**Kick-off: benchtop recirculating chiller**

Our laboratory customers cool reactors, condensers and lasers with tap water. They need a chiller that sits beside the experiment and pumps cold water and glycol through it. We plan 1,000 a year at a middle price: cost counts, but an overnight failure costs the customer more.

**Cooling**
- Bath from -20 to 20 °C, held within 3 K of the setting.
- In a 25 °C room it removes 500 W at 20 °C, 400 W at 0 °C and 80 W at -20 °C. It must also run in rooms from 5 to 35 °C.
- Refrigerant with a global warming potential below 150. If flammable, no more than 150 g.

**Liquid**
- At least 4 litres in an open bath. The opening is at least 120 mm wide, for filling and for a hand with a cloth.
- At least 5 L/min with a short open loop. Never above 1 bar, because many loads are glass.
- Customers' tubes are 10 mm outside, connected by hand.

**Place**
- At most 260 mm wide, 550 mm deep and 700 mm high over all fittings, with the drain open or shut. Cord and hoses are extra.
- At most 36 kg dry; two people carry it.
- 115 V, 60 Hz, standard IEC C14 inlet, no more than 6 A running.
- At most 50 dB(A) at 1 m.

**Safety and care**
- It runs unattended. Low liquid, an overheated bath or blocked cooling air must stop whatever they endanger, even if the controller has failed.
- Spills, condensation and overfilling must not reach live parts. Surplus liquid must leave by a hose.
- Users clean the air path and drain the bath without tools.

Processes and suppliers are open.

# The design

## What the numbers ask for

At full load the condenser rejects about 500 W from the bath plus 450 W from the compressor, so nearly 1 kW. At -20 °C the insulation matters: the compressor must cover the leak before it delivers 80 W. The refrigerant's high side is designed for 25 bar and its low side for 16 bar, standing warm. For the liquid of a full bath I allow 5.3 kg, or 52 N.

## Fitting a refrigerator into 260 mm

| Choice | Taken | Rejected, and why |
|---|---|---|
| Layout | Two storeys | Side by side: compressor 167 + insulated tank 192 = 359 mm, over 260 |
| | | One row: compressor 205, tank 192, condenser 66, fan 51 and pump 60 make 574 mm, over 550 |
| | | Three storeys: condenser 230, compressor 188, tank bay 276 and ports 57 make 751 mm, over 700 |
| Refrigerant | R290, 90 g planned | R134a: warming potential above 1,000. Isobutane boils at -12 °C, so a -20 °C bath puts its low side under vacuum |
| Evaporator | Tube coil in the bath | Plate exchanger: ice forms inside its channels and can burst it; on a coil it grows outward |
| Tank | Welded sheet | Deep-drawn: 240 mm deep from a 150 mm square needs several draws, and tools that 1,000 a year won't repay |
| Pump | Magnet drive | A shaft seal wears, and would drip above the compressor |

Condenser, fan and compressor stand front to rear on the base. A shelf 260 mm above the bench carries the electrical bay, the tank and the pump bay. Air enters through the front grille and leaves by slots at the sides and rear.

Two people carry it by a handle at the front and one at the rear, because the gap behind the deck's rear skirt is 13.8 mm, a grip for fingertips only. Each handle is a bent 14 mm tube with 38 mm behind it for the hand, welded to two feet that are screwed to the uprights. At the front, sleeves through the fascia carry the feet. Each foot's screws are 102 mm apart, so a quarter of the weight pulls the lower one at the front with 80 N × 68 / 102 = 53 N.

## A bath that stays cold and cannot run dry

The tank is 150 × 150 × 240 mm, in 1.21 mm stainless 304. Its overflow lip lies 16 mm under the rim, which leaves 5.0 L, or about 4.8 L of liquid beside the coil. The overflow runs through a hose to a tail at the rear.

The coil has ten turns of 7.94 mm tube, 5.1 m in the bath: π × 7.94 mm × 5.1 m = 0.13 m². At 500 W that is 3.9 kW/m². It is fed at the bottom, so it keeps its liquid when the compressor stops. The returning coolant enters between two turns.

The float's lower stop is 98 mm above the pump's axis, so the contact opens while the inlet is still well covered.

Foam 20 mm thick surrounds the tank. Between -20 and 25 °C its walls and floor leak 0.17 m² × 0.04 / 0.02 × 45 K = 15 W. The lid adds about 4 W and the four stainless posts up to 12 W.

## Getting rid of a kilowatt

The condenser has 86 fins of 66 × 230 mm, with 2.4 m² of faces. Its 24 tubes lie in three staggered rows. The rows are 22 mm apart and offset by 12.7 mm, so every neighbour is 25.4 mm away and one return bend fits everywhere. Twelve hairpins need bends at one end only.

At 25 bar the worst straight section among the bent tubes is a hairpin's flared mouth: 2.5 × 8.9 / (2 × 0.78) = 14 MPa. The outside of its bend thins to about 0.61 mm: 2.5 × 7.94 / (2 × 0.61) = 16 MPa. Both are under half of the 33 MPa or so that annealed copper may carry at 100 °C. The drier's shell isn't: 2.5 × 19 / (2 × 0.7) = 34 MPa, so a thicker one, or one rated for 25 bar by its maker, must be specified.

I estimate 220 m³/h of air, which 1 kW warms by 14 K. In a 35 °C room I expect 19 to 21 bar, under a cut-out at 23 bar. A 1.64 m capillary with a 1.0 mm bore meters the liquid; its length must be tuned by test.

## Propane, water and mains in one box

Float contact, pump switch, over-temperature thermostat and pressure switch form one 24 V series loop, which feeds the coils of two compressor relays. Any contact drops the compressor without the controller. The first three also stop the pump, but through a single transistor, which can fail shorted; a relay contact held by these three alone must be added in the pump's supply.

The two relays' contacts are in series. The controller cycles the first; the loop alone holds the second. With a single relay, a welded contact would keep the compressor running whatever the loop does, and only its own overload protector and the breaker would remain.

Propane sinks, so the pump bay has a row of slots near its floor. The breaker's contacts arc, so they sit under a gasketed cover whose grommets grip each wire. Both relays are sealed.

A tray round the ports and a pan under the pump lead drips outside. The rear panel laps the base's edge, and the compressor's live tabs point down under a hood. One unbroken film covers display and keys.

The grille rocks on its lower edge and lifts out, held by two magnets. It carries the filter and uncovers only the condenser, not the fan.

## What each family is made from

| Pieces | Material | Process, and what it asks |
|---|---|---|
| Base, side and rear panels, grille, fascia | Steel DC01, 1.21 mm; base 2.28 mm | Laser or punch, fold, powder coat; one slot size, bare earth points |
| Uprights, shelf, condenser plates | Galvanised steel, 1.21 to 1.52 mm | Laser and fold; pressed nuts, since the sheet is too thin to tap |
| Deck, tank | Stainless 304, 1.21 mm | Laser, fold, weld; open corners that a torch reaches |
| Bosses, posts, port bulkheads | Stainless 304 | Turning |
| Refrigerant lines | Copper | Bending at a radius of two diameters or more; sized sockets for silver brazing |
| Condenser fins, hairpins | Aluminium, copper | Stamping; bending, then expanding into the fins' collars |
| Evaporator coil | Stainless 304 tube | Bending |
| Carrying handles | Stainless 304 tube, feet of 4 mm plate | Bending at a radius of two diameters; laser, weld |
| Control face films | PET | Die cutting; keys embossed hot |
| Lid cover, bezel, port tray, drip pan, breaker cover | ABS; flame-retardant for bezel and breaker cover | Injection moulding; even walls, draft, cored bosses |
| Lid handle | Bakelite | Compression moulding |
| Insulation, lid plug, gaskets | Foam, silicone | Die cutting; flat sheets |

I buy the compressor, fan, pump, drier, accumulator, pressure and float switches, thermostat, power supply, breaker, drain valve and swivel push-in elbows. Proof of their life and approvals is still to come from the suppliers; 1,000 a year doesn't justify designing our own parts. Compressor and pump stand on rubber.

## Closing the circuit before the cabinet

1. Rivet the uprights to the base.
2. Lace, expand and braze the condenser on the bench; fit it with its fan, then the compressor.
3. Weld the tank round its coil, put foam under and in front of it, screw it to the shelf and rivet the shelf in.
4. Braze the last joints, test, evacuate, charge and pinch off.
5. Add sensors, the remaining foam, pump, hoses and electrical plate.
6. Fit fascia, deck and rear panel, connect the wiring, screw on the carrying handles and test.
7. Fit side panels, grille and lid.

## Against the brief

| Target | Verdict |
|---|---|
| 260 × 550 × 700 mm | Met: 230 wide; 537 deep over the carrying handles, which reach further out than the open drain lever; 593 high over the elbows |
| 36 kg dry | Estimated at 32.5 kg without the hot-gas valve and the bypass below; to be weighed with them |
| 500 / 400 / 80 W | To be tested; I expect 580 / 470 / 100 W |
| -20 to 20 °C | To be tested |
| Within 3 K | Missed near full load, see below |
| Room 5 to 35 °C | To be tested; little margin to the cut-out when hot, and if it trips, a stronger fan or a larger condenser must follow |
| Refrigerant | Met as drawn: potential far below 150, 90 g planned of the 150 g allowed; the hot-gas valve's share is open |
| 4 L; 120 mm opening | Met: 4.8 L; 143 × 146 mm between the deck's tabs |
| 5 L/min | To be tested; the pump is rated at 6, the narrowest port passage is 7.6 mm |
| 1 bar | Missed for a shut load more than about 0.45 m below the bench, see below: the pump is rated at 0.9 bar at most, and the bath's height adds 0.05, which leaves only 0.05. To be measured with a shut load on the bench |
| 10 mm tube, C14 inlet | Met: push-in elbows for 10 mm outside, IEC 60320 C14 |
| 6 A | Met by the ratings: compressor 4.2, fan 0.3, supply up to 0.6, so 5.1 A; to be measured in a 35 °C room, where the compressor draws more |
| 50 dB(A) | To be tested |
| Stops without the controller | The series loop does it for the compressor, even if one relay welds; the pump still needs its relay contact; each trip to be tested, also with the first relay bridged |
| Spills and overfilling | Drained outside; spill test to do, and one for condensation with the bath at -20 °C |
| Tool-free care | Met: lift-out grille, rear drain valve |
| Cost | Not costed |

Weak spots, with what must change:

- After a stop the compressor waits 3 minutes for pressures to equalise. With 3.5 L in the bath, 500 W × 180 s / 13 kJ/K warms it by 7 K, more than the 6 K band. Above about 430 W, the pump's heat included, the target fails whenever the compressor cycles. A hot-gas valve from the discharge line to the coil's inlet must let it run on from well below such loads, since 430 W already uses up the whole band; valve size and charge are to be worked out, and part load will use more power.
- There is no bypass, so a shut load leaves the pump working against its full pressure. A spring-loaded valve from its outlet back to the tank must keep loads down to the floor under 1 bar too; its place and hoses are to be worked out, its setting and the flow left are to be tested.
- The model that follows still lacks the hot-gas valve, the bypass, the pump's relay contact, the second overflow outlet and a drier fit for 25 bar, and all five hold up its release.
- The overflow tail must never be plugged, or surplus rises to the deck; a second, open outlet has yet to be added. A clogged filter soon costs cooling; its cleaning interval is to be found by test.

design.py (build123d, millimetres) builds the pieces and their assembly, and ends with product, the parts list, where each made piece names the folder of its shop programs. Its other words: bodies: what moves as one, the first standing still; joins: how the copies of a body hold; joints: a tree, each at 0 in the pose drawn; holds_by: the pair that keeps a setting, or hand, or load; loose: taken away before the rest moves; stops: copies that meet at the end of a range; cables: drawn only; order: each copy with the way it comes from, and how far; show: about six seconds of the product at work; carries: the load of its use; yearly: how many are made in a year; spec: the ratings, loads, sizes and flows of such a product; drives: what moves each axis; tools: tool points with their payload; harnesses: wires and cables with their ends, holds and runs, cut to length. Part 1 of 5:

FILE: design.py
"""Benchtop recirculating chiller: 5 litre tank, -20 to 20 C, 580 W of cooling, 115 V."""
from math import copysign, cos, pi, radians, sin, sqrt, tan

from build123d import *


# Ratings
COOLANT_KG = 5.3  # 5 litres of water and glycol
HIGH_SIDE_BAR, LOW_SIDE_BAR = 25, 16  # R290 condensing at 70 C, and standing at 50 C
CUT_OUT_BAR, CUT_IN_BAR = 23, 17  # condensing at 66 and 52 C; full load in a room at 35 C gives 19 to 21 bar

# Stock and holes
PANEL_T, FRAME_T, CLAMP_T, BASE_T, BOARD_T = 1.21, 1.52, 1.9, 2.28, 1.6
SMALL_TUBE, COIL_TUBE, SUCTION_TUBE, TUBE_WALL = 6.35, 7.938, 9.525, 0.75  # each slips into the sized end of the next
CLEAR_M3, CLEAR_M4, CLEAR_M5, CLEAR_M8, WIDE_M4, BOARD_HOLE = 3.4, 4.5, 5.5, 8.5, 5, 3.2
STUD_D, MOUNT_STUD_D, LOCK_WASHER_T, WASHER_T, SPACER_D, SPACER_BORE = 4, 6, 0.5, 0.8, 7, 4.3
CLINCH_HOLE, STANDOFF_HOLE, RIVET_D, RIVET_HOLE, PILOT, TAPPED = 5.4, 4.2, 3.2, 3.3, 2.3, 11

# Cabinet
WIDTH, DEPTH, HEIGHT = 230, 450, 536
SIDE_X, END_Y = WIDTH / 2 - 2, DEPTH / 2 - 2
FOOT_H, FOOT_X, FOOT_Y = 16, 89.5, 197
FLOOR_Z = FOOT_H + BASE_T
BASE_X, BASE_FLANGE, BASE_TOE, BASE_RELIEF = 109.5, 24, 10, 6
STRIP_W, STRIP_Z, SIDE_TOP = 19.5, FLOOR_Z + 1.2, 524
STRIP_RETURN = 15  # clears the gooseneck punch
HOOK_W, HOOK_Y = 23, 150
SIDE_SCREW_X, SIDE_SCREW_YS = 97, (-125, 0, 125)
CUSHION_W, CUSHION_T, CUSHION_L, CUSHION_ZS = 19, 6.4, 228, (390, 154)
FRONT_X, REAR_X, REAR_Y, REAR_TOP = 91.8, 92.5, 210, 515
REAR_FOOT = FOOT_H + 0.5  # laps the edge of the base, so that what runs down the panel drips off outside
SLOT_W, SLOT_L, SLOT_PITCH, ROW_PITCH, SLOT_COLUMNS = 4.6, 29.5, 8.1, 35.75, 19
GRILLE_ROWS, GRILLE_VENT_Z = 7, 160
REAR_ROWS, REAR_COLUMNS, REAR_VENT = 4, 12, (28, 134)  # clear of the drains
BAY_COLUMNS, BAY_VENT = 16, (8, 292)  # airs the pump bay at its floor, where leaked propane would gather
SIDE_ROWS, SIDE_VENT = 5, (75, 145)

# Frame
POST_X, POST_FRONT, POST_REAR = BASE_X - BASE_T, -200, REAR_Y - PANEL_T
POST_LEG, POST_FOOT = 31, 24
SCREW_X, FASCIA_SCREW_ZS, REAR_SCREW_ZS, DECK_SCREW_Z = 84, (305, 526), (60, 230, 398), 500
GRIP_D, GRIP_WALL, GRIP_REACH, GRIP_RISE, GRIP_FOOT_W, GRIP_FOOT_T, GRIP_SPACER_D = 14, 1.5, 41, 32, 16, 4, 9  # the carrying handles
REAR_GRIP_ZS = (REAR_SCREW_ZS[-1], DECK_SCREW_Z)  # the rear one shares the rear panel's upper screws
GRIP_PITCH = REAR_GRIP_ZS[1] - REAR_GRIP_ZS[0]
FRONT_GRIP_ZS = (351, 351 + GRIP_PITCH)
OVER_GRIPS = REAR_Y + END_Y + 2 * (GRIP_FOOT_T + GRIP_REACH) + GRIP_D
RIVET_STEPS = (11, 23)
RIVET_YS = [POST_FRONT + s for s in RIVET_STEPS] + [POST_REAR - s for s in RIVET_STEPS]
SHELF_Z, SHELF_X, SHELF_FRONT, SHELF_REAR = 260, POST_X - FRAME_T, -196, 205
SHELF_FLANGE, SHELF_LIP_W, RAIL_FOOT = 20, 150, 19
BASE_RIVET_Z, SHELF_RIVET_Z = FOOT_H + 15, SHELF_Z + 12
WAY_X, WAY_W, WIRE_WAY_Y, PIPE_WAY, GROMMET_D, TRIM_L = 81, 30, 161, 25, 8, 37

# Fascia, control face and grille
FASCIA_FOOT, FASCIA_Z, FASCIA_KNEE, FASCIA_NECK, PANEL_TOP = 296, 337, 493.5, 510, 533
FASCIA_BACK = POST_FRONT - PANEL_T
BEZEL_Z, BEZEL_RIM, BEZEL_H, WALL, ROOT_R = 429, 8.5, 4.5, 2.2, 0.7
WELL_HALF, WELL_CORNER, WELL_CROWN, WELL_R = 61.5, 38.5, 48.7, 2
FACE_TILT, FACE_DEPTH, FACE_TOP, HOOD_SLOPE, OVERLAY_T = 8, 6, 34, 48, 0.25
KEY_SPACER_T, KEY_SLOT_W = 0.25, 19
FACE_FLOOR = -OVERLAY_T - KEY_SPACER_T
WELL_V = -(FACE_DEPTH + BEZEL_H) * sin(radians(FACE_TILT))  # centres the well's mouth in the rim
WINDOW_W, WINDOW_H, WINDOW_V = 64.5, 42.5, 2.5
LCD_W, LCD_H, LCD_T, LCD_PIN_HOLE = 69, 47, 7.5, 0.8
KEY_D, KEY_PITCH, KEY_V = 11.4, 14.2, -32
KEYS = [(k * KEY_PITCH, KEY_V) for k in range(-2, 3)]
FILM_T, KEY_RISE, STEM_HOLE, STEM_PLAY, SWITCH_H = 0.28, 0.3, 4.5, 0.15, 8.5  # a key takes about 3 N over 0.4 of travel, 1.6 N of it for the switch
BOARD_SEAT = KEY_RISE - STEM_PLAY - SWITCH_H  # the switches' stems reach up into the keys
LCD_PINS = [(27 - 2 * k, LCD_H / 2 - 1) for k in range(28)] + [(LCD_W / 2 - 1.5, v) for v in (2.5, -2.5)]  # glass, then backlight
DISPLAY_BOARD_W, DISPLAY_BOARD_H, DISPLAY_BOARD_V = 104, 80, -9
FACE_BACK, CLAMP_SEAT, BOSS_D = FACE_FLOOR - WALL, -11.5, 6
DISPLAY_SCREWS = [(-46, 25), (46, 25), (-46, -35), (46, -35), (0, -44)]
CLAMP_U, CLAMP_V, CLAMP_EDGE = 58, 28, 4.5
PILOT_FLOOR, CORD_D, CORD_GROW = FACE_FLOOR - 0.8, 3.2, 4.1
GRILLE_TOP, GRILLE_DEPTH, NOTCH_W, NOTCH_Z = 335.2, 12, 86, 322
TAB_X, TAB_W, TAB_L, TAB_SLOT, GRILLE_SILL = 50, 16, 7, 3.2, 8
CATCH_X, CATCH_Z = 62, 310
GRILLE_TILT = 20
FILTER_W, FILTER_H = 180, 281  # stands on the grille's lower flange, between the side ones
FILTER_T, MESH_W, MESH_H, MESH_PITCH, STRAND = 1.2, 153, 246, 3, 1
MAGNET_X, MAGNET_W, MAGNET_L, MAGNET_T = 82, 8, 255, 1

# Deck, lid and ports
SKIRT, DECK_R = 20, 1.5
DECK_UNDER, SKIRT_Z = HEIGHT - PANEL_T, HEIGHT - SKIRT
DECK_BOLT_X, DECK_BOLT_Y = 85, -214
BRACKET_LAP, BRACKET_FOOT, BRACKET_W, BRACKET_EAR_H, NUT_EDGE = 15, 16.8, 148, 24, 9
TANK_Y = 2
MOUTH, MOUTH_FRONT_R, MOUTH_REAR_R, MOUTH_TAB, MOUTH_TAB_R = 149, 43, 9, 20, 6
LID_W, LID_L, LID_FRONT_R, LID_REAR_R, LID_BRIM = 149, 150, 48, 12, 7
LID_EDGE, LID_CROWN, PLUG_T = 5, 7.5, 10
HANDLE_X, HANDLE_W, HANDLE_H, HANDLE_ARCH, HANDLE_R = 37, 17, 23.5, 1, 10.5
HANDLE_PILOT_D, HANDLE_PILOT = 2.5, 9  # wide enough not to crack phenolic
RIDGE_L, RIDGE_W = 2 * HANDLE_X + 12, 22
SIGN_W, SIGN_H, SIGN_Y, SIGN_LINE, SIGN_RISE = 25, 21, -50, 1.2, 0.7
PORT_X, PORT_Y = 31, 133
TRAY_R, TRAY_NOSE, TRAY_RIM, TRAY_RIM_H, TRAY_SINK, TRAY_DRAIN, TRAY_TAIL = 31, 38, 5, 2.2, 2.5, 58, 18
PORT_SEAT, PORT_SEAT_D, PORT_GASKET_T, PORT_FLANGE_D, PORT_FLANGE_T = 2, 36, 1.5, 33, 5
G_HALF, G_HALF_PITCH, PORT_HOLE = 20.96, 1.814, 21.5  # ISO 228 G1/2
PORT_Z = HEIGHT + PORT_SEAT + PORT_GASKET_T - 0.2
PORT_TOP, PORT_THREAD, PORT_FLATS, CLAMP_DROP, PORT_CLAMP_W = 21, 23, 30, 9, 50
PORT_CLAMP_X = PORT_X + TRAY_R + 2
ELBOW_Z, ELBOW_HEX_H, ELBOW_BASE_H, ELBOW_RISE, ELBOW_REACH, USER_TUBE = 550, 15, 23, 12, 26, 10
ELBOW_D, ELBOW_FLATS, SOCKET_D, STEM_D, STEM_L = 15, 13.6, 16, 12, 7.4

# Tank and evaporator
TANK_HALF, TANK_DEPTH, TANK_TOP, RIM_HALF = 75, 240, 526.5, 88
TANK_FLOOR = TANK_TOP - TANK_DEPTH
TANK_OUT, TANK_UNDER = TANK_HALF + PANEL_T, TANK_FLOOR - PANEL_T
TANK_BACK = TANK_Y + TANK_OUT
GASKET_T, FOAM_SHEET, FOAM_LAYERS = 12, 10, 2
FOAM_T = FOAM_LAYERS * FOAM_SHEET
TANK_POST_D, TANK_POST_X, TANK_POST_Y = 12, 39, 55
TANK_POSTS = [(x, y) for x in (-TANK_POST_X, TANK_POST_X) for y in (-TANK_POST_Y, TANK_POST_Y)]
COIL_X, COIL_Y, COIL_R, COIL_PITCH, COIL_TURNS, COIL_Z = 68.5, 69.8, 18, 12.7, 10, 338
COIL_TOP = COIL_Z + COIL_PITCH * (COIL_TURNS - 1)
TAIL_Y, TAIL_HOLE, INLET_SOCKET = 112, 8.1, 6.7
CLIP_X, CLIP_W, CLIP_OVER, CLIP_TIP, CLIP_NOTCH = 8, 14, 3, 6, 5
DRAIN_X, DRAIN_Y, DRAIN_FLANGE_D = -56, -25, 30
RETURN_Z = 373  # in a gap between two turns of the coil
PROBE, PROBE_BOSS_D, STUB_D = (-6, 305), 18, 15
POCKET, POCKET_OUT, POCKET_L, BULB_L, POCKET_PLUG_L = (25, 305), 10, 98, 90, 12
LEVEL, LEVEL_THREAD, LEVEL_REACH, LEVEL_LAGGING_D = (-40, 480), 10, 24, 20
FLOAT_D, FLOAT_DROP, FLOAT_TRAVEL = 22, 67, 8  # it opens its contact at 3 litres, below the working fill when this is cold and has filled pump and hoses
GLAND_THREAD, GLAND_SEAL_T, GLAND_GAP = 10, 1.5, 1.25
BARB_D, BEAD_D, BORE, STUB_L, SPIGOT_D, BOSS_L = 12.7, 13.5, 9, 22, 12, 24
KNEE_TUBE, KNEE_WALL, KNEE_REACH, KNEE_LEG = 15.875, 1.8, PORT_Y - TANK_BACK, 56  # the tank's two elbows
SPILL, SPILL_WALL = (0, 515), 1.5  # the overflow's lip is at the tank's 5 litres, 16 under the rim and 6 under the deck's tabs
SPILL_Y, SPILL_FOOT, SPILL_BEND = 124, 467, 40
HOSE_D, HOSE_BORE, HOSE_LAP, DRIP_D, DRIP_BORE, SLEEVE_T = 18, 12, 18, 11, 8, 9
SLEEVE_D, KNEE_HOSE = HOSE_D + 2 * SLEEVE_T, KNEE_LEG + STUB_L - HOSE_LAP

# Condenser, fan and compressor
FIN_X, FIN_FRONT, FIN_Z, FIN_H, FIN_T, FIN_PITCH, FINS = 78, -182, 26, 230, 0.15, 1.8, 86
TUBE_PITCH, TUBE_ROW, TUBE_ROWS, ROW_TUBES = 25.4, 22, 3, 8
FAN_Z, FAN_D, FAN_L, FAN_BORE, FAN_PCD, SHROUD_Y = FIN_Z + FIN_H / 2, 172, 51, 148, 162, -97
GUARD_WIRE, GUARD_PITCH, FAN_BLOCK_H, FAN_FLANGE, FAN_EARTH_ANGLE = 1.6, 8, 4, 4, 155
TUBES = [(FIN_FRONT + TUBE_ROW * (row + 0.5), FAN_Z + TUBE_PITCH * (k - 3.75 + row % 2 / 2))
         for row in (2, 1, 0) for k in (range(ROW_TUBES) if row % 2 else reversed(range(ROW_TUBES)))]  # in the order of flow
PLATE_X = FIN_X + PANEL_T
TUBE_END, HAIRPIN_X, LAP, BEND_LEG = PLATE_X + 4, -82, 6, 10
HAIRPIN_WALL, EXPANDED_D, EXPANDED_BORE, FLARE = 0.8, 8.1, 6.54, 0.4  # laced with play, then sized by the expander
CONDENSER_SCREW_X, CONDENSER_SCREW_YS = 68, (-175, -125)
SHROUD_X, SHROUD_SCREW_X, SHROUD_SCREW_ZS, SHROUD_EDGE, END_PLATE_FOOT = 97, 89, (58, 238), 10, 18
AIR_SEAL_W, AIR_SEAL_T, AIR_SEAL_L = 19, 9, 2 * (FIN_X - END_PLATE_FOOT) - 1
COMPRESSOR_Y, MOUNT_X, MOUNT_Y, MOUNT_H, MOUNT_TOP = 70, 50.8, 82.5, 14, 23
MOUNTS = [(x, y) for x in (-MOUNT_X, MOUNT_X) for y in (-MOUNT_Y, MOUNT_Y)]
STUB_Y, DISCHARGE_X, DISCHARGE_Z, SUCTION_Z, STUB_X, SUCTION_Y = -14, 104, 120, 140, 76, 152
CAPACITOR, CAPACITOR_H, CAP_R, CAP_Z = (-83, 172), 76, 20, 56  # aside from the drain's joints
SHELL_W, SHELL_L, SHELL_R, SEAM_Z, SEAM_H, SEAM_OUT, TERMINAL_Z = 162, 200, 78, 86, 8, 2.5, 110
STARTER_Y, STARTER_W, STARTER_H, STARTER_D = 100.5, 62, 38, 27
START_TABS, MAINS_TABS, FAN_TABS, TAB_ROWS, TERMINAL_SKIRT = -22, 11, 23, (11, 20), 20
DRIER_X, DRIER_Z, DRIER_D, DRIER_L = 90, 31, 19, 95
DRIER_STUD, DRIER_CLIP_W = (73, 26), 12  # at the far end from the capillary, which is brazed last
TEE_Y, TEE_STOP, TEE_LAP, CUT_OUT_TAIL, CUT_OUT_D, CUT_OUT_H = -34, 5, 8, 45, 17, 75
CAPILLARY_D, CAPILLARY_WALL, CAPILLARY_R, CAPILLARY_TURNS, CAPILLARY_Y, CAPILLARY_Z = 2.3, 0.65, 24, 8, 156, 300
CAPILLARY_BEND, CAPILLARY_ENDS, PINCH = 8, (TAIL_Y - 14, DRIER_L - 12), 12
ACCUMULATOR, ACCUMULATOR_Z, ACCUMULATOR_D, ACCUMULATOR_L, SUCTION_LAP = (-82, 158), 299, 35, 125, 10
LOOP_X, LOOP_YS, LOOP_ZS = -90, (12, 188), (241, 188)  # the suction line's loop, which takes up the compressor's shaking

# Pump and rear panel
PUMP_Y, PUMP_Z, PUMP_REACH, PUMP_OUTLET, HEAD_D, HEAD_L = 168, 315, 48, -20, 60, 30
BOBBIN_D, BOBBIN_H, BOBBIN_THREAD = 10, 15, 5
PUMP_FOOT_X, PUMP_FOOT_W, PUMP_FOOT_L, PUMP_FOOT_T, PUMP_SCREW_X, PUMP_SCREW_Y = -52, 50, 68, 3, 18, 28
PUMP_SCREWS = [(PUMP_FOOT_X + x, y) for x in (-PUMP_SCREW_X, PUMP_SCREW_X) for y in (-PUMP_SCREW_Y, PUMP_SCREW_Y)]
PUMP_SEATS = [(PORT_X + x, PUMP_Y + y) for x, y in PUMP_SCREWS]
PAN_XS, PAN_YS, PAN_H, PAN_OUTLET, PAN_TAIL, PAN_BORE, PAN_COLLAR = (-56, 62, 80), (100, 156, 208), 10, (-25, 4.7), 16, 5, 12
DRAIN_PORT, VALVE_THREAD, VALVE_AXIS, VALVE_PLUG, VALVE_BORE, SPOUT_L = (DRAIN_X, TANK_UNDER - KNEE_REACH), 16, 9.5, 13, 8, 32
OVERFLOW, OVERFLOW_D, OVERFLOW_RISE, OVERFLOW_BODY, OVERFLOW_TAIL = (SPILL[0], 418), 16, 22, 24, 20
OVERFLOW_THREAD, OVERFLOW_NUT_H = 6.5, 4
BREAKER, ROCKER, THERMOSTAT, INLET = (57, 415), (20, 392), (-18, 366), (36, 42)
BREAKER_SCREW, THERMOSTAT_SCREW, INLET_SCREW = 26, 14, 20
BREAKER_NECK, ROCKER_NECK, INLET_NECK, KNOB_HOLE, PANEL_PLAY = (20, 37), (12.7, 19), (27, 19.5), 10.3, 0.3
COVER_L, COVER_W, COVER_H, COVER_WALL, COVER_GAP, COVER_GASKET_T = 120, 32, 43, 2, 2, 3
COVER_SCREWS, TAB_DEPTH, BREAKER_POLES = [(66, 11), (-66, -11)], 12, {"L": 6, "N": -6}
ENTRY_W, ENTRY_RIM, ENTRY_BORE, ENTRY_SQUEEZE = 19, 4.5, 2.5, 0.6  # a bore of its own grips each wire of 2.87

# Electrical plate
PLATE_Y, PLATE_HALF, PLATE_H, PLATE_SCREW_X, PLATE_SCREW_Y = -102, 76, 230, 64, -12
PLATE_FOOT, PLATE_ROOF, STAY_W, STAY_ROOT = 22, 40, 18, 8
POWER_BOARD_Z, POWER_BOARD_W, POWER_BOARD_H, STANDOFF_L = 185, 120, 80, 10
POWER_SCREW_EDGE = 5
POWER_SCREWS = [(u * (POWER_BOARD_W / 2 - POWER_SCREW_EDGE), v * (POWER_BOARD_H / 2 - POWER_SCREW_EDGE)) for u in (-1, 1) for v in (-1, 1)]
SUPPLY_Z, SUPPLY_SCREWS, STRIP_V, STRIP_H, STRIP_PITCH = 58, [(0, -27.5), (0, 27.5)], 42.5, 16, 9.5

# Wiring
LINK_NETS = ["+5V", "GND", "COOL_ON", "PUMP_ON", "SENSE"]
PROBE_NETS = ["RTD_FORCE", "RTD_PLUS", "RTD_MINUS", "GND"]
LOOP_NETS = ["LOOP", "LEVEL_OK", "LEVEL_OK", "ROCKER_OK", "ROCKER_OK", "PUMP_OK", "PUMP_OK", "COOL_OK"]  # out to and back from float, pump switch, thermostat and pressure switch
SPADE_W, SMALL_SPADE_W, SPADE_T, SPADE_L, LUG_T = 6.3, 4.8, 0.8, 8, 0.8  # IEC 61210 tabs; every receptacle on them is fully insulated
SADDLE_H, TIE_YS, TIE_Z = 4.5, (-80, -5, 70, 145), SHELF_Z + 16
RISER_X, RISER_ZS, LOOM_Y, LOOM_ZS, SWITCH_ZS = 87, (100, 195, 320, 440), 188, (130, 190, 302), (325, 375, 455)
PLATE_TIE_X, PLATE_TIE_Z, FAN_TIES, PROBE_TIE, PANEL_TIE = 62, 80, [(12, 35), (12, 120)], (-76, 119), (-42, 399)
CUT_OUT_TIES, CORNER_TIE, SHROUD_TIE = [(60, -74), (-45, -74)], (-89, -104), (80, 216)
GROMMETS = [(DRIER_X, CAPILLARY_Y), (CORNER_TIE[0], -140)]  # for the capillary, and for the pressure switch's leads
BASE_EARTHS, PLATE_EARTHS = [(74, 164), (72, 192), (97, 164), (-20, 196), (-92, -72)], [(62, 128), (34, 128)]
SHELF_EARTH, FASCIA_EARTH, REAR_EARTH, DECK_EARTH = (78, -160), (30, 310), (58, 240), (24, DECK_SCREW_Z)

# Pipe and hose runs (corners of the centre line)
DISCHARGE_RUN = [(STUB_X - 8, STUB_Y, DISCHARGE_Z), *[(DISCHARGE_X, y, z) for y, z in ((STUB_Y, DISCHARGE_Z), (STUB_Y, 60), (-60, 60), (-60, TUBES[0][1]), TUBES[0])],
                 (TUBE_END - LAP, *TUBES[0])]
LIQUID_RUN = [(TUBE_END - LAP, *TUBES[-1]), (101, *TUBES[-1]), (101, -132, DRIER_Z), (101, -105, DRIER_Z),
              (DRIER_X, -70, DRIER_Z), (DRIER_X, TEE_Y - TEE_STOP, DRIER_Z)]
DRIER_LINK_L = TEE_LAP - TEE_Y - TEE_STOP
SUCTION_ELBOW_RUN = [(-COIL_X, TAIL_Y - SUCTION_LAP, COIL_TOP), (-COIL_X, TAIL_Y + SUCTION_LAP, COIL_TOP), (*ACCUMULATOR, COIL_TOP),
                     (*ACCUMULATOR, ACCUMULATOR_Z + ACCUMULATOR_L - SUCTION_LAP)]
SUCTION_RUN = [(*ACCUMULATOR, ACCUMULATOR_Z + SUCTION_LAP), (*ACCUMULATOR, LOOP_ZS[0]), *[(LOOP_X, LOOP_YS[0], z) for z in LOOP_ZS], (LOOP_X, LOOP_YS[1], LOOP_ZS[1]),
               (-COIL_X, LOOP_YS[1], SUCTION_Z), (-COIL_X, SUCTION_Y - SUCTION_LAP, SUCTION_Z)]
TAIL_LAGGING_RUN = [(*ACCUMULATOR, ACCUMULATOR_Z + ACCUMULATOR_L), *SUCTION_ELBOW_RUN[-2:0:-1], (-COIL_X, TANK_BACK + FOAM_T, COIL_TOP)]
SUCTION_SLEEVE_RUN = [(*ACCUMULATOR, ACCUMULATOR_Z), *SUCTION_RUN[1:-1], (-COIL_X, SUCTION_Y, SUCTION_Z)]
CHARGE_RUN = [(8 - STUB_X, STUB_Y, DISCHARGE_Z), (-95, STUB_Y, DISCHARGE_Z), (-95, STUB_Y, 180)]
KNEE_RUN = [(0, 0, -PANEL_T), (0, 0, KNEE_REACH), (KNEE_LEG, 0, KNEE_REACH)]  # from the tank's wall
HOSE_TOP, SLEEVE_TOP, LAGGED_TAIL = PORT_Z - PORT_THREAD - 3, DECK_UNDER - FOAM_T, PUMP_REACH + 6
FEED_RUN = [(PORT_X, TANK_BACK + STUB_L - HOSE_LAP, PUMP_Z), (PORT_X, PUMP_Y - PUMP_REACH + 16, PUMP_Z)]
OUTLET_RUN = [(PORT_X, PUMP_Y + PUMP_OUTLET, z) for z in (PUMP_Z + PUMP_REACH - 16, 390)] + [(PORT_X, PORT_Y, z) for z in (465, HOSE_TOP)]
OUTLET_SLEEVE_RUN = [(PORT_X, PUMP_Y + PUMP_OUTLET, PUMP_Z + LAGGED_TAIL), *OUTLET_RUN[1:-1], (PORT_X, PORT_Y, SLEEVE_TOP)]
RETURN_RUN = [(-PORT_X, PORT_Y, z) for z in (RETURN_Z + KNEE_HOSE, HOSE_TOP)]
DRAIN_RUN = [(DRAIN_X, y, DRAIN_PORT[1]) for y in (DRAIN_Y + KNEE_HOSE, REAR_Y - 14)]
DRIP_RUN = [(0, PORT_Y + TRAY_DRAIN, z) for z in (528, OVERFLOW[1] + OVERFLOW_RISE - 12)]
SPILL_RUN = [(SPILL[0], y, z) for y, z in ((TANK_BACK - PANEL_T, SPILL[1]), (SPILL_Y, SPILL[1]), (SPILL_Y, SPILL_FOOT))]
OVERFLOW_RUN = [(SPILL[0], y, z) for y, z in ((SPILL_Y, SPILL_FOOT + HOSE_LAP), (SPILL_Y, OVERFLOW[1]), (POST_REAR - OVERFLOW_BODY - OVERFLOW_TAIL + HOSE_LAP, OVERFLOW[1]))]
CLIP_BACK, DRIP_CLIP_BACK, OUTLET_BEND, DRAIN_SLEEVE_L = 9, 4, 200, 40

X, Y, Z = Vector(1, 0, 0), Vector(0, 1, 0), Vector(0, 0, 1)
ON_BASE = (Align.CENTER, Align.CENTER, Align.MIN)
CUT = Mode.SUBTRACT
FACE = Plane((0, 0, -FACE_DEPTH), x_dir=X, z_dir=(0, sin(radians(FACE_TILT)), cos(radians(FACE_TILT))))  # the control face in the bezel
CLAMP_SCREWS = [(u, v) for u in (-CLAMP_U, CLAMP_U) for v in (-CLAMP_V, CLAMP_V)]
FAN_SCREWS = [(FAN_PCD / 2 * cos(radians(a)), FAN_PCD / 2 * sin(radians(a))) for a in (45, 135, 225, 315)]
FAN_EARTH = (FAN_PCD / 2 * cos(radians(FAN_EARTH_ANGLE)), FAN_PCD / 2 * sin(radians(FAN_EARTH_ANGLE)))
FEET = [(x, y) for x in (-FOOT_X, FOOT_X) for y in (-FOOT_Y, FOOT_Y)]
SIDE_SCREWS = [(x, y) for x in (-SIDE_SCREW_X, SIDE_SCREW_X) for y in SIDE_SCREW_YS]
INLET_PINS = {"L": (-7, -2), "N": (7, -2), "PE": (0, 2)}  # IEC 60320 C14: from outside, with earth up, line is on the left
SPADES = {  # on each unit: the root of each tab, the way it points, and the way of its width
    "Mains inlet": {pin: ((*p, -16), -Z, Y) for pin, p in INLET_PINS.items()},
    "Breaker": {pole + side: ((u, s * 32, -TAB_DEPTH), Y * s, Z) for pole, u in BREAKER_POLES.items() for side, s in (("1", 1), ("2", -1))},
    "Thermostat": {pin: ((19, v, -13), X, Y) for pin, v in (("C", -7), ("NC", 7))},
    "Pump switch": {pin: ((0, v, -11), -Z, X) for pin, v in (("1", -3.5), ("2", 3.5))},
    "Fan frame": {pin: ((u, -FAN_PCD / 2, FAN_L + FAN_BLOCK_H), Z, Y) for pin, u in (("L", -4), ("N", 4))},
    "Compressor": {"PE": ((0, 102, SEAM_Z), Y, X)},
    "Starter": {pin: ((u, STARTER_H / 2, w), Y, X)  # all point down, so that each wire rises to its tab from a drip loop
                for u, pins in ((START_TABS, ("C1", "C2")), (MAINS_TABS, ("L", "N")), (FAN_TABS, ("FL", "FN"))) for pin, w in zip(pins, TAB_ROWS)},
}
LEADS = {  # where a unit's own wires leave it, and which way
    "Pump": ((-83, 16, 0), -X), "Capacitor": ((CAP_R + 5, 0, CAP_Z), -Z), "Probe": ((0, 0, 44), Z), "Level switch": ((0, 0, FOAM_T), Z),
    "Pressure switch": ((0, 0, CUT_OUT_H + 2), Z),
}
SUPPLY_POLES = {pole: (k * STRIP_PITCH, STRIP_V) for k, pole in enumerate(("PLUS", "MINUS", "PE", "N", "L"), -2)}
CONDENSER_SCREWS = [(x, y) for x in (-CONDENSER_SCREW_X, CONDENSER_SCREW_X) for y in CONDENSER_SCREW_YS]


# ---------------------------------------------------------------- features

def at_x(x):
    return Plane.YZ.offset(x)


def at_y(y):
    return Plane.XZ.offset(-y)


def at_z(z):
    return Plane.XY.offset(z)


def pair(u, v=0):
    return [(-u, v), (u, v)]


def above(points, z0):
    return [(x, z - z0) for x, z in points]


def level(edges, z):
    return edges.filter_by(lambda edge: all(abs((edge @ t).Z - z) < 0.01 for t in (0, 0.5, 1)))


def rounded(plane, corners):
    """A polygon whose corners are (u, v) or (u, v, radius)."""
    with BuildSketch(plane) as outline:
        Polygon(*[c[:2] for c in corners], align=None)
        for u, v, radius in (c for c in corners if len(c) == 3):
            fillet(outline.vertices().sort_by_distance((u, v, 0))[0], radius)
    return outline.sketch


def fold(plane, line, length, t=PANEL_T, r=None):
    """Bent sheet, centred on the plane. The line is one face; the metal lies on its left; r is the inside radius."""
    r, points = r or t, [Vector(*p) for p in line]
    ways = [(b - a).normalized() for a, b in zip(points, points[1:])]
    near, far = [], []
    for p, a, b in zip(points, ways[:1] + ways, ways + ways[-1:]):
        q, turn = p + Z.cross(a + b) * (t / (1 + a.dot(b))), a.cross(b).Z
        radii = [(), ()] if a is b else [(r + t,), (r,)] if turn > 0 else [(r,), (r + t,)]
        near.append((p.X, p.Y, *radii[0]))
        far.append((q.X, q.Y, *radii[1]))
    extrude(rounded(plane, near + far[::-1]), length / 2, both=True)


def pad(plane, w, h, thick, r=0, at=((0, 0),), both=False, mode=Mode.ADD):
    with BuildSketch(plane) as outline:
        with Locations(*at):
            RectangleRounded(w, h, r) if r else Rectangle(w, h)
    extrude(outline.sketch, thick, both=both, mode=mode)


def window(plane, at, w, h, r=0, reach=3):
    pad(plane, w, h, reach, r, at, both=True, mode=CUT)


def bosses(plane, at, d, length, taper=0, mode=Mode.ADD):
    with BuildSketch(plane) as outline:
        with Locations(*at):
            Circle(d / 2)
    extrude(outline.sketch, length, taper=taper, mode=mode)


def holes(plane, at, d, reach=3):
    bosses(plane.offset(-reach), at, d, 2 * reach, mode=CUT)


def rod(start, end, d, mode=Mode.ADD):
    way = Vector(end) - Vector(start)
    bosses(Plane(start, z_dir=way), [(0, 0)], d, way.length, mode=mode)


def lathe(profile, at=(0, 0), mode=Mode.ADD):
    """Revolves (r, z) or (r, z, radius) corners about an upright axis."""
    revolve(rounded(Plane((*at, 0), x_dir=X, z_dir=-Y), profile), Axis((*at, 0), Z), mode=mode)


def hexagon(flats, z0, z1, mode=Mode.ADD):
    """A hexagon with its corners chamfered at both ends."""
    r, corner = flats / 2, flats / sqrt(3)
    with BuildPart(mode=Mode.PRIVATE) as body:
        with BuildSketch(at_z(z0)):
            RegularPolygon(corner, 6)
        extrude(amount=z1 - z0)
        if mode == Mode.ADD:
            c = 0.06 * flats
            lathe([(0, z0), (r - 0.1, z0), (corner + 0.1, z0 + c), (corner + 0.1, z1 - c), (r - 0.1, z1), (0, z1)], mode=Mode.INTERSECT)
    add(body.part, mode=mode)


def vents(plane, centre, rows, columns=SLOT_COLUMNS):
    with BuildPart(mode=Mode.PRIVATE) as punch:
        with BuildSketch():
            SlotOverall(SLOT_L, SLOT_W, rotation=90)
        extrude(amount=2, both=True)
    with Locations(plane.location * Pos(*centre)):
        with GridLocations(SLOT_PITCH, ROW_PITCH, columns, rows):
            add(punch.part, mode=CUT)


def pipe(path, d, bore):
    with BuildSketch(Plane(path @ 0, z_dir=path % 0)) as section:
        Circle(d / 2)
        Circle(bore / 2, mode=CUT)
    sweep(section.sketch, path)


def centre_line(run, radius):
    """The run with rounded corners, from its own start."""
    points = [Vector(p) - Vector(run[0]) for p in run]
    with BuildLine(mode=Mode.PRIVATE) as path:
        FilletPolyline(*points, radius=radius) if len(points) > 2 else Line(*points)
    return path.wire()


def tube(run, d, bore, radius):
    with BuildPart() as part:
        pipe(centre_line(run, radius), d, bore)
    return part.part


def socketed(run, d, radius, socket, depth):
    """A tube whose start is reamed for a brazed joint."""
    with BuildPart() as part:
        pipe(centre_line(run, radius), d, d - 2 * TUBE_WALL)
        rod((0, 0, 0), inward(run, depth) - Vector(run[0]), socket, CUT)
    return part.part


def inward(run, length):
    """The point of a run that lies a length in from its start."""
    return Vector(run[0]) + (Vector(run[1]) - Vector(run[0])).normalized() * length


def pinch(end, d):
    """The end of a tube, pressed shut."""
    wide, shut = pi * (d - TUBE_WALL) / 2 + TUBE_WALL, end.offset(1.2 * d)
    for wall, mode in ((0, Mode.ADD), (TUBE_WALL - 0.05, CUT)):
        with BuildSketch(end) as mouth:
            SlotOverall(d - 2 * wall - 0.02, d - 2 * wall - 0.1, rotation=90)
        with BuildSketch(shut) as flat:
            SlotOverall(wide - 2 * wall, 2 * (TUBE_WALL - wall), rotation=90)
        loft([mouth.sketch, flat.sketch], mode=mode)
        if not wall:
            extrude(flat.sketch, PINCH)


def ring(d, bore, length):
    with BuildPart() as part:
        with BuildSketch():
            Circle(d / 2)
            Circle(bore / 2, mode=CUT)
        extrude(amount=length)
    return part.part


def barb(tip, way):
    """The end of a hose tail for 12 mm hose, from its shank to its tip."""
    return [(BARB_D / 2, tip - way * 4.5), (BEAD_D / 2, tip - way * 3.5), (BEAD_D / 2, tip - way * 3), (BARB_D / 2 - 0.6, tip)]


def spades(unit, width=SPADE_W):
    for root, way, wide in SPADES[unit].values():
        pad(Plane(root, x_dir=wide, z_dir=way), width, SPADE_T, SPADE_L)


def lead_bush(unit, d):
    mouth, way = LEADS[unit]
    rod(mouth, Vector(mouth) - way * 5, d)


def barrel(plane, grow, half=WELL_HALF, corner=WELL_CORNER, crown=WELL_CROWN, r=WELL_R):
    """Straight sides with an arched top and bottom: the bezel's well, grown all round."""
    arch = (half ** 2 + (crown - corner) ** 2) / (2 * (crown - corner))
    u = half + grow
    v = crown - arch + sqrt((arch + grow) ** 2 - u ** 2)
    with BuildSketch(plane) as outline:
        with BuildLine():
            for s in (1, -1):
                Line((s * u, -s * v), (s * u, s * v))
                ThreePointArc((s * u, s * v), (0, s * (crown + grow)), (-s * u, s * v))
        make_face()
        fillet(outline.vertices(), r + grow)
    return outline.sketch


def lid_outline(z, grow, w=LID_W, length=LID_L, front=LID_FRONT_R, rear=LID_REAR_R):
    u, v = w / 2 + grow, length / 2 + grow
    return rounded(at_z(z), [(-u, -v, front + grow), (u, -v, front + grow), (u, v, rear + grow), (-u, v, rear + grow)])


def mouth_outline(z, grow):
    return lid_outline(z, grow, MOUTH, MOUTH, MOUTH_FRONT_R, MOUTH_REAR_R)


def tray_outline(z, r):
    with BuildSketch(at_z(z)) as outline:
        Polygon(*pair(PORT_X), (0, TRAY_NOSE), align=None)
        offset(amount=r)
    return outline.sketch


# ---------------------------------------------------------------- frame

def make_base():
    with BuildPart() as part:
        fold(at_y((POST_FRONT + POST_REAR) / 2), [(-BASE_X, BASE_FLANGE), (-BASE_X, 0), (BASE_X, 0), (BASE_X, BASE_FLANGE)], POST_REAR - POST_FRONT, BASE_T)
        pad(at_z(0), 2 * (BASE_X - BASE_RELIEF), 2 * END_Y, BASE_T)
        pad(at_z(0), 2 * BASE_X, BASE_TOE, BASE_T, 1, [(0, s * (END_Y - BASE_TOE / 2)) for s in (-1, 1)])
        window(at_z(0), [(0, END_Y)], 2 * REAR_X + 1, 2 * (END_Y - POST_REAR + PANEL_PLAY))  # the rear panel laps this edge
        holes(at_z(0), FEET + SIDE_SCREWS, CLINCH_HOLE)
        holes(at_z(0), CONDENSER_SCREWS, WIDE_M4)
        holes(at_z(0), [(x, COMPRESSOR_Y + y) for x, y in MOUNTS], MOUNT_STUD_D)
        holes(at_z(0), [*BASE_EARTHS, DRIER_STUD], STUD_D)
        holes(at_z(0), [CAPACITOR], CLEAR_M8)
        window(at_z(0), pair(TAB_X, GRILLE_DEPTH - 1.25 - END_Y), TAB_W + 1, TAB_SLOT, 0.5)  # slots for the grille's tabs
        holes(at_x(0), [(y, BASE_RIVET_Z - FOOT_H) for y in RIVET_YS], RIVET_HOLE, SIDE_X)
    return part.part


def make_upright(mirrored=False):
    """Front right and rear left corner."""
    with BuildPart() as part:
        length = DECK_UNDER - POST_FOOT
        fold(at_z(length / 2), [(-POST_LEG, 0), (0, 0), (0, POST_LEG)], length, FRAME_T)
        holes(at_y(0), [(SCREW_X - POST_X, z - POST_FOOT) for z in (*FASCIA_SCREW_ZS, *FRONT_GRIP_ZS, *REAR_SCREW_ZS, DECK_SCREW_Z)], CLINCH_HOLE)
        holes(at_x(0), [(y, z - POST_FOOT) for y in RIVET_STEPS for z in (BASE_RIVET_Z, SHELF_RIVET_Z)], RIVET_HOLE)
        if mirrored:
            mirror(about=Plane.YZ, mode=Mode.REPLACE)
    return part.part


def make_mirrored_upright():
    return make_upright(True)


def make_shelf():
    with BuildPart() as part:
        t = FRAME_T
        fold(at_y((SHELF_FRONT + SHELF_REAR) / 2), [(-SHELF_X, SHELF_FLANGE), (-SHELF_X, -t), (SHELF_X, -t), (SHELF_X, SHELF_FLANGE)], SHELF_REAR - SHELF_FRONT, t)
        window(at_z(0), [(0, SHELF_FRONT)], SHELF_LIP_W + 4, 10)
        fold(at_x(0), [(SHELF_FRONT, FASCIA_FOOT + 2 - SHELF_Z), (SHELF_FRONT, -t), (SHELF_FRONT + 10, -t)], SHELF_LIP_W, t)  # shuts the electrical bay
        window(at_z(0), [(WAY_X, SHELF_REAR)], WAY_W, 2 * (SHELF_REAR - WIRE_WAY_Y), 2)  # way for the wires
        holes(at_z(0), [ACCUMULATOR], PIPE_WAY)  # grips the suction line's sleeve, which steadies the accumulator
        holes(at_z(0), GROMMETS, GROMMET_D)
        window(at_z(0), [(DRIER_X, WIRE_WAY_Y)], GROMMET_D, 2 * (WIRE_WAY_Y - CAPILLARY_Y))
        window(at_x(0), [(y, TIE_Z - SHELF_Z - 5) for y in TIE_YS], 6, 2.5, 1, SIDE_X)  # for cable ties
        holes(at_z(0), [(x, TANK_Y + y) for x, y in TANK_POSTS], CLEAR_M5)
        holes(at_z(0), [(DRAIN_X, DRAIN_Y)], round(KNEE_TUBE + 2 * SLEEVE_T))
        window(at_z(0), [(DRAIN_X, DRAIN_Y + (KNEE_LEG + STUB_L) / 2)], HOSE_D, KNEE_LEG + STUB_L + 4, 2)  # passes the drain's elbow
        holes(at_z(0), PUMP_SEATS, CLINCH_HOLE)
        holes(at_z(0), [*pair(PLATE_SCREW_X, PLATE_Y + PLATE_SCREW_Y), SHELF_EARTH], STUD_D)
        holes(at_x(0), [(y, SHELF_RIVET_Z - SHELF_Z) for y in RIVET_YS], RIVET_HOLE, SIDE_X)
    return part.part


def make_front_rail():
    with BuildPart() as part:
        fold(at_x(0), [(-RAIL_FOOT, -FRAME_T), (0, -FRAME_T), (0, PANEL_TOP - SKIRT_Z)], 2 * FRONT_X, FRAME_T)
        holes(at_y(0), pair(SCREW_X, FASCIA_SCREW_ZS[1] - SKIRT_Z), CLEAR_M4)
        holes(at_z(0), pair(DECK_BOLT_X, DECK_BOLT_Y - FASCIA_BACK), CLEAR_M4)
    return part.part


def make_foot():
    with BuildPart() as part:
        lathe([(2.2, 0), (2.2, -6), (5, -6), (5, -FOOT_H), (8.7, -FOOT_H, 1.5), (12, 0)])
    return part.part


# ---------------------------------------------------------------- skin

def make_right_panel(mirrored=False):
    with BuildPart() as part:
        flat = END_Y - 2 * PANEL_T - 0.6
        fold(at_y(0), [(-HOOK_W, -PANEL_T), (0, -PANEL_T), (0, 10)], 2 * flat)
        for s in (1, -1):  # the hook under the base is mitred to pass the feet
            extrude(rounded(at_z(0), [(-5, s * flat), (-HOOK_W, s * flat), (-HOOK_W, s * HOOK_Y)]), 2, both=True, mode=CUT)
        fold(at_z((STRIP_Z + SIDE_TOP) / 2 - FOOT_H),
             [(-STRIP_W, STRIP_RETURN - END_Y), (-STRIP_W, -END_Y), (0, -END_Y), (0, END_Y), (-STRIP_W, END_Y), (-STRIP_W, POST_REAR + 0.5)], SIDE_TOP - STRIP_Z)
        holes(at_z(0), [(SIDE_SCREW_X - SIDE_X, y) for y in SIDE_SCREW_YS], WIDE_M4)
        vents(at_x(0), (SIDE_VENT[0], SIDE_VENT[1] - FOOT_H), SIDE_ROWS)
        if mirrored:
            mirror(about=Plane.YZ, mode=Mode.REPLACE)
    return part.part


def make_left_panel():
    return make_right_panel(True)


def make_panel_cushion():
    with BuildPart() as part:  # keeps a side panel from buzzing, and warm air from going back round the front uprights
        Box(CUSHION_W, CUSHION_L, CUSHION_T, align=ON_BASE)
    return part.part


def make_rear_panel():
    with BuildPart() as part:
        pad(at_y(0), 2 * REAR_X, REAR_TOP - REAR_FOOT, PANEL_T, at=[(0, (REAR_TOP + REAR_FOOT) / 2)])
        holes(at_y(0), [p for z in (*REAR_SCREW_ZS, DECK_SCREW_Z) for p in pair(SCREW_X, z)], WIDE_M4)
        holes(at_y(0), [DRAIN_PORT], VALVE_THREAD + PANEL_PLAY)
        holes(at_y(0), [REAR_EARTH], STUD_D)
        holes(at_y(0), [OVERFLOW, *above([PAN_OUTLET], -SHELF_Z)], OVERFLOW_D + PANEL_PLAY)
        holes(at_y(0), [THERMOSTAT], KNOB_HOLE)
        holes(at_y(0), [(THERMOSTAT[0] + s * THERMOSTAT_SCREW, THERMOSTAT[1]) for s in (1, -1)]
              + [(BREAKER[0], BREAKER[1] + s * BREAKER_SCREW) for s in (1, -1)]
              + [(BREAKER[0] - v, BREAKER[1] + u) for u, v in COVER_SCREWS]
              + [(INLET[0] + s * INLET_SCREW, INLET[1]) for s in (1, -1)], CLEAR_M3)
        for place, (w, h), r in ((BREAKER, BREAKER_NECK, 0), (ROCKER, ROCKER_NECK, 0), (INLET, INLET_NECK, 2)):  # the inlet is IEC 60320 C14
            window(at_y(0), [place], w + PANEL_PLAY, h + PANEL_PLAY, r)
        vents(at_y(0), REAR_VENT, REAR_ROWS, REAR_COLUMNS)
        vents(at_y(0), BAY_VENT, 1, BAY_COLUMNS)
    return part.part


def make_fascia():
    with BuildPart() as part:
        back = FASCIA_BACK + END_Y
        line = [(back, PANEL_TOP), (back, FASCIA_NECK), (0, FASCIA_KNEE), (0, FASCIA_Z), (back, FASCIA_Z), (back, FASCIA_FOOT)]
        fold(at_x(0), [(y, z - BEZEL_Z) for y, z in line], 2 * FRONT_X)
        drop = (BEZEL_H + PANEL_T / 2) * tan(radians(FACE_TILT))
        extrude(Pos(0, 0, -drop) * barrel(at_y(0), WALL + 0.3), 3, both=True, mode=CUT)
        holes(at_y(back), [p for z in FASCIA_SCREW_ZS for p in pair(SCREW_X, z - BEZEL_Z)], WIDE_M4)
        holes(at_y(back), pair(CATCH_X, CATCH_Z - BEZEL_Z), CLINCH_HOLE)
        holes(at_y(0), [p for z in FRONT_GRIP_ZS for p in pair(SCREW_X, z - BEZEL_Z)], GRIP_SPACER_D + 1)  # pass the front handle's sleeves
        holes(at_y(back), above([FASCIA_EARTH], BEZEL_Z), STUD_D)
    return part.part

def make_grille():
    with BuildPart() as part:
        high, d, edge = GRILLE_TOP - FLOOR_Z, GRILLE_DEPTH, 2 * PANEL_T + 0.3
        half = FRONT_X - edge
        fold(at_x(0), [(d, high), (0, high), (0, 0), (GRILLE_SILL, 0)], 2 * half)
        fold(at_z(high / 2), [(-FRONT_X, d), (-FRONT_X, 0), (FRONT_X, 0), (FRONT_X, d)], high - 2 * edge)
        for x in (-TAB_X, TAB_X):
            fold(at_x(x), [(4, 0), (d - PANEL_T, 0), (d - PANEL_T - TAB_L * tan(radians(GRILLE_TILT)), -TAB_L)], TAB_W)  # hooks
        window(at_y(0), [(0, high)], NOTCH_W, 2 * (GRILLE_TOP - NOTCH_Z), 5, d + 1)
        vents(at_y(0), (0, GRILLE_VENT_Z - FLOOR_Z), GRILLE_ROWS)
    return part.part


def make_air_filter():
    with BuildPart() as part:
        pad(at_z(0), FILTER_W, FILTER_H, FILTER_T, 3)
        window(at_z(0), [(0, 0)], MESH_W, MESH_H)
        layer = 0.45 * FILTER_T
        pad(at_z(0), MESH_W, STRAND, layer, at=[(0, v - MESH_H / 2) for v in range(MESH_PITCH, MESH_H, MESH_PITCH)])
        pad(at_z(FILTER_T), STRAND, MESH_H, -layer, at=[(u - MESH_W / 2, 0) for u in range(MESH_PITCH, MESH_W, MESH_PITCH)])
    return part.part


def make_filter_magnet():
    with BuildPart() as part:
        Box(MAGNET_W, MAGNET_L, MAGNET_T, align=ON_BASE)
    return part.part


def make_catch():
    with BuildPart() as part:
        length = FASCIA_BACK + END_Y - PANEL_T
        lathe([(0, -6), (2, -6), (2, 0), (6.5, 0), (6.5, length, 0.5), (0, length)])
    return part.part


def make_deck():
    with BuildPart() as part:
        t, u, v, bend, half = PANEL_T, WIDTH / 2, DEPTH / 2, DECK_R + PANEL_T + 0.2, MOUTH / 2
        fold(at_y(0), [(u, -SKIRT), (u, 0), (-u, 0), (-u, -SKIRT)], DEPTH - 2 * bend, r=DECK_R)
        fold(at_x(0), [(v, -SKIRT), (v, 0), (-v, 0), (-v, -SKIRT)], WIDTH - 2 * bend, r=DECK_R)
        skirt = [(0, -(SKIRT + bend) / 2)]
        for y in (v, t - v):  # the skirts lap at the corners, with a relief at the top
            pad(at_y(y), WIDTH, SKIRT - bend, t, at=skirt)
        for x in (-u, u - t):
            pad(at_x(x), DEPTH - 2 * t - 0.4, SKIRT - bend, t, at=skirt)
        extrude(Pos(0, TANK_Y) * mouth_outline(0, 0), 2, both=True, mode=CUT)
        extrude(Pos(0, PORT_Y) * tray_outline(0, TRAY_R - TRAY_RIM + WALL + ROOT_R), 2, both=True, mode=CUT)
        side_y, side_l = (MOUTH_FRONT_R - MOUTH_REAR_R) / 2, MOUTH - MOUTH_FRONT_R - MOUTH_REAR_R
        for middle, out, length in (((0, -half), -Y, MOUTH - 2 * MOUTH_FRONT_R), ((half, side_y), X, side_l), ((-half, side_y), -X, side_l)):
            with BuildPart(mode=Mode.PRIVATE) as tab:  # folded down into the tank
                fold(at_y(0), [(t, 0), (-bend, 0), (-bend, -MOUTH_TAB)], length - t, r=DECK_R)
                fillet(tab.edges().filter_by(Axis.X).group_by(Axis.Z)[0], MOUTH_TAB_R)
            add(Plane(Vector(middle) + Y * TANK_Y, x_dir=out).location * tab.part)
    return part.part


def make_deck_front_bracket():
    with BuildPart() as part:
        fold(at_x(0), [(0, BRACKET_LAP + 1), (0, 0), (BRACKET_FOOT, 0)], 2 * REAR_X)
        holes(at_z(0), pair(DECK_BOLT_X, DECK_BOLT_Y + DEPTH / 2 - PANEL_T), CLINCH_HOLE)
    return part.part


def make_deck_rear_bracket():
    with BuildPart() as part:
        drop = DECK_SCREW_Z - DECK_UNDER
        fold(at_x(0), [(BRACKET_LAP, 0), (0, 0), (0, drop)], BRACKET_W)
        pad(at_y(PANEL_T), 2 * (SCREW_X + NUT_EDGE), BRACKET_EAR_H, PANEL_T, 2, [(0, drop)])
        holes(at_y(0), pair(SCREW_X, drop), CLINCH_HOLE)
        holes(at_y(0), above([DECK_EARTH], DECK_UNDER), STUD_D)
    return part.part


def make_grip_bow():
    return tube([(0, 0, 0), (0, 0, GRIP_REACH), (2 * SCREW_X, 0, GRIP_REACH), (2 * SCREW_X, 0, 0)], GRIP_D, GRIP_D - 2 * GRIP_WALL, 2 * GRIP_D)


def make_grip_foot():
    with BuildPart() as part:
        pad(at_z(0), GRIP_FOOT_W, GRIP_PITCH + GRIP_FOOT_W, GRIP_FOOT_T, 3)
        holes(at_z(0), [(0, -GRIP_PITCH / 2), (0, GRIP_PITCH / 2)], CLEAR_M4, GRIP_FOOT_T + 1)
    return part.part


# ---------------------------------------------------------------- lid

def make_lid_plate():
    with BuildPart() as part:
        extrude(lid_outline(0, LID_BRIM), FRAME_T)
        holes(at_z(0), pair(HANDLE_X), CLEAR_M3)
    return part.part


def make_lid_cover():
    with BuildPart() as part:
        draft = 0.3
        for inset, mode in ((0, Mode.ADD), (WALL, CUT)):  # a low hipped roof with a flat for the handle
            ridge = lid_outline(LID_CROWN - inset, 0, RIDGE_L, RIDGE_W, 4, 2)
            loft([lid_outline(0, -inset), lid_outline(LID_EDGE - inset, -inset - draft), ridge], ruled=True, mode=mode)
            fillet(level(part.edges(), LID_EDGE - inset), ROOT_R if inset else 1.8)
        with BuildPart(mode=Mode.PRIVATE) as sign:  # raised warning triangle
            pad(at_z(0), 2 * SIGN_W, SIGN_H + 4, -0.5, at=[(0, SIGN_H / 2)])
            with BuildSketch():
                add(rounded(at_z(0), [(-SIGN_W / 2, 0, 2), (SIGN_W / 2, 0, 2), (0, SIGN_H, 2)]))
                offset(amount=-SIGN_LINE, mode=CUT)
            extrude(amount=SIGN_RISE)
            fillet(level(sign.edges(Select.LAST), 0), 0.6)
        roof = Vector(0, (LID_L - RIDGE_W) / 2 - draft, LID_CROWN - LID_EDGE)
        add(Plane((0, -RIDGE_W / 2, LID_CROWN), x_dir=X, z_dir=X.cross(roof)).location * Pos(0, SIGN_Y + RIDGE_W / 2, -0.02) * sign.part)
        bosses(at_z(LID_CROWN - 1), pair(HANDLE_X), 6.6, 1 - LID_CROWN, taper=1)
        fillet(level(part.edges(Select.LAST), LID_CROWN - WALL), ROOT_R)
        holes(at_z(0), pair(HANDLE_X), CLEAR_M3, LID_CROWN)
    return part.part


def make_lid_handle():
    with BuildPart() as part:
        shoulder = HANDLE_H - HANDLE_ARCH
        with BuildLine(Plane.XZ) as bow:
            Line((-HANDLE_X, 0), (-HANDLE_X, shoulder))
            ThreePointArc((-HANDLE_X, shoulder), (0, HANDLE_H), (HANDLE_X, shoulder))
            Line((HANDLE_X, shoulder), (HANDLE_X, 0))
            fillet(bow.vertices().group_by(Axis.Y)[-1], HANDLE_R)
        sweep(barrel(Plane((-HANDLE_X, 0, 0), x_dir=Y), 0, HANDLE_W / 2, 1.5, 2.8, 1.3), bow.wire())
        holes(at_z(0), pair(HANDLE_X), HANDLE_PILOT_D, HANDLE_PILOT)
    return part.part


def make_lid_plug():
    with BuildPart() as part:  # locates and insulates the lid
        extrude(mouth_outline(0, -DECK_R - PANEL_T - 1), PLUG_T)
        holes(at_z(0), pair(HANDLE_X), 10, PLUG_T)
    return part.part
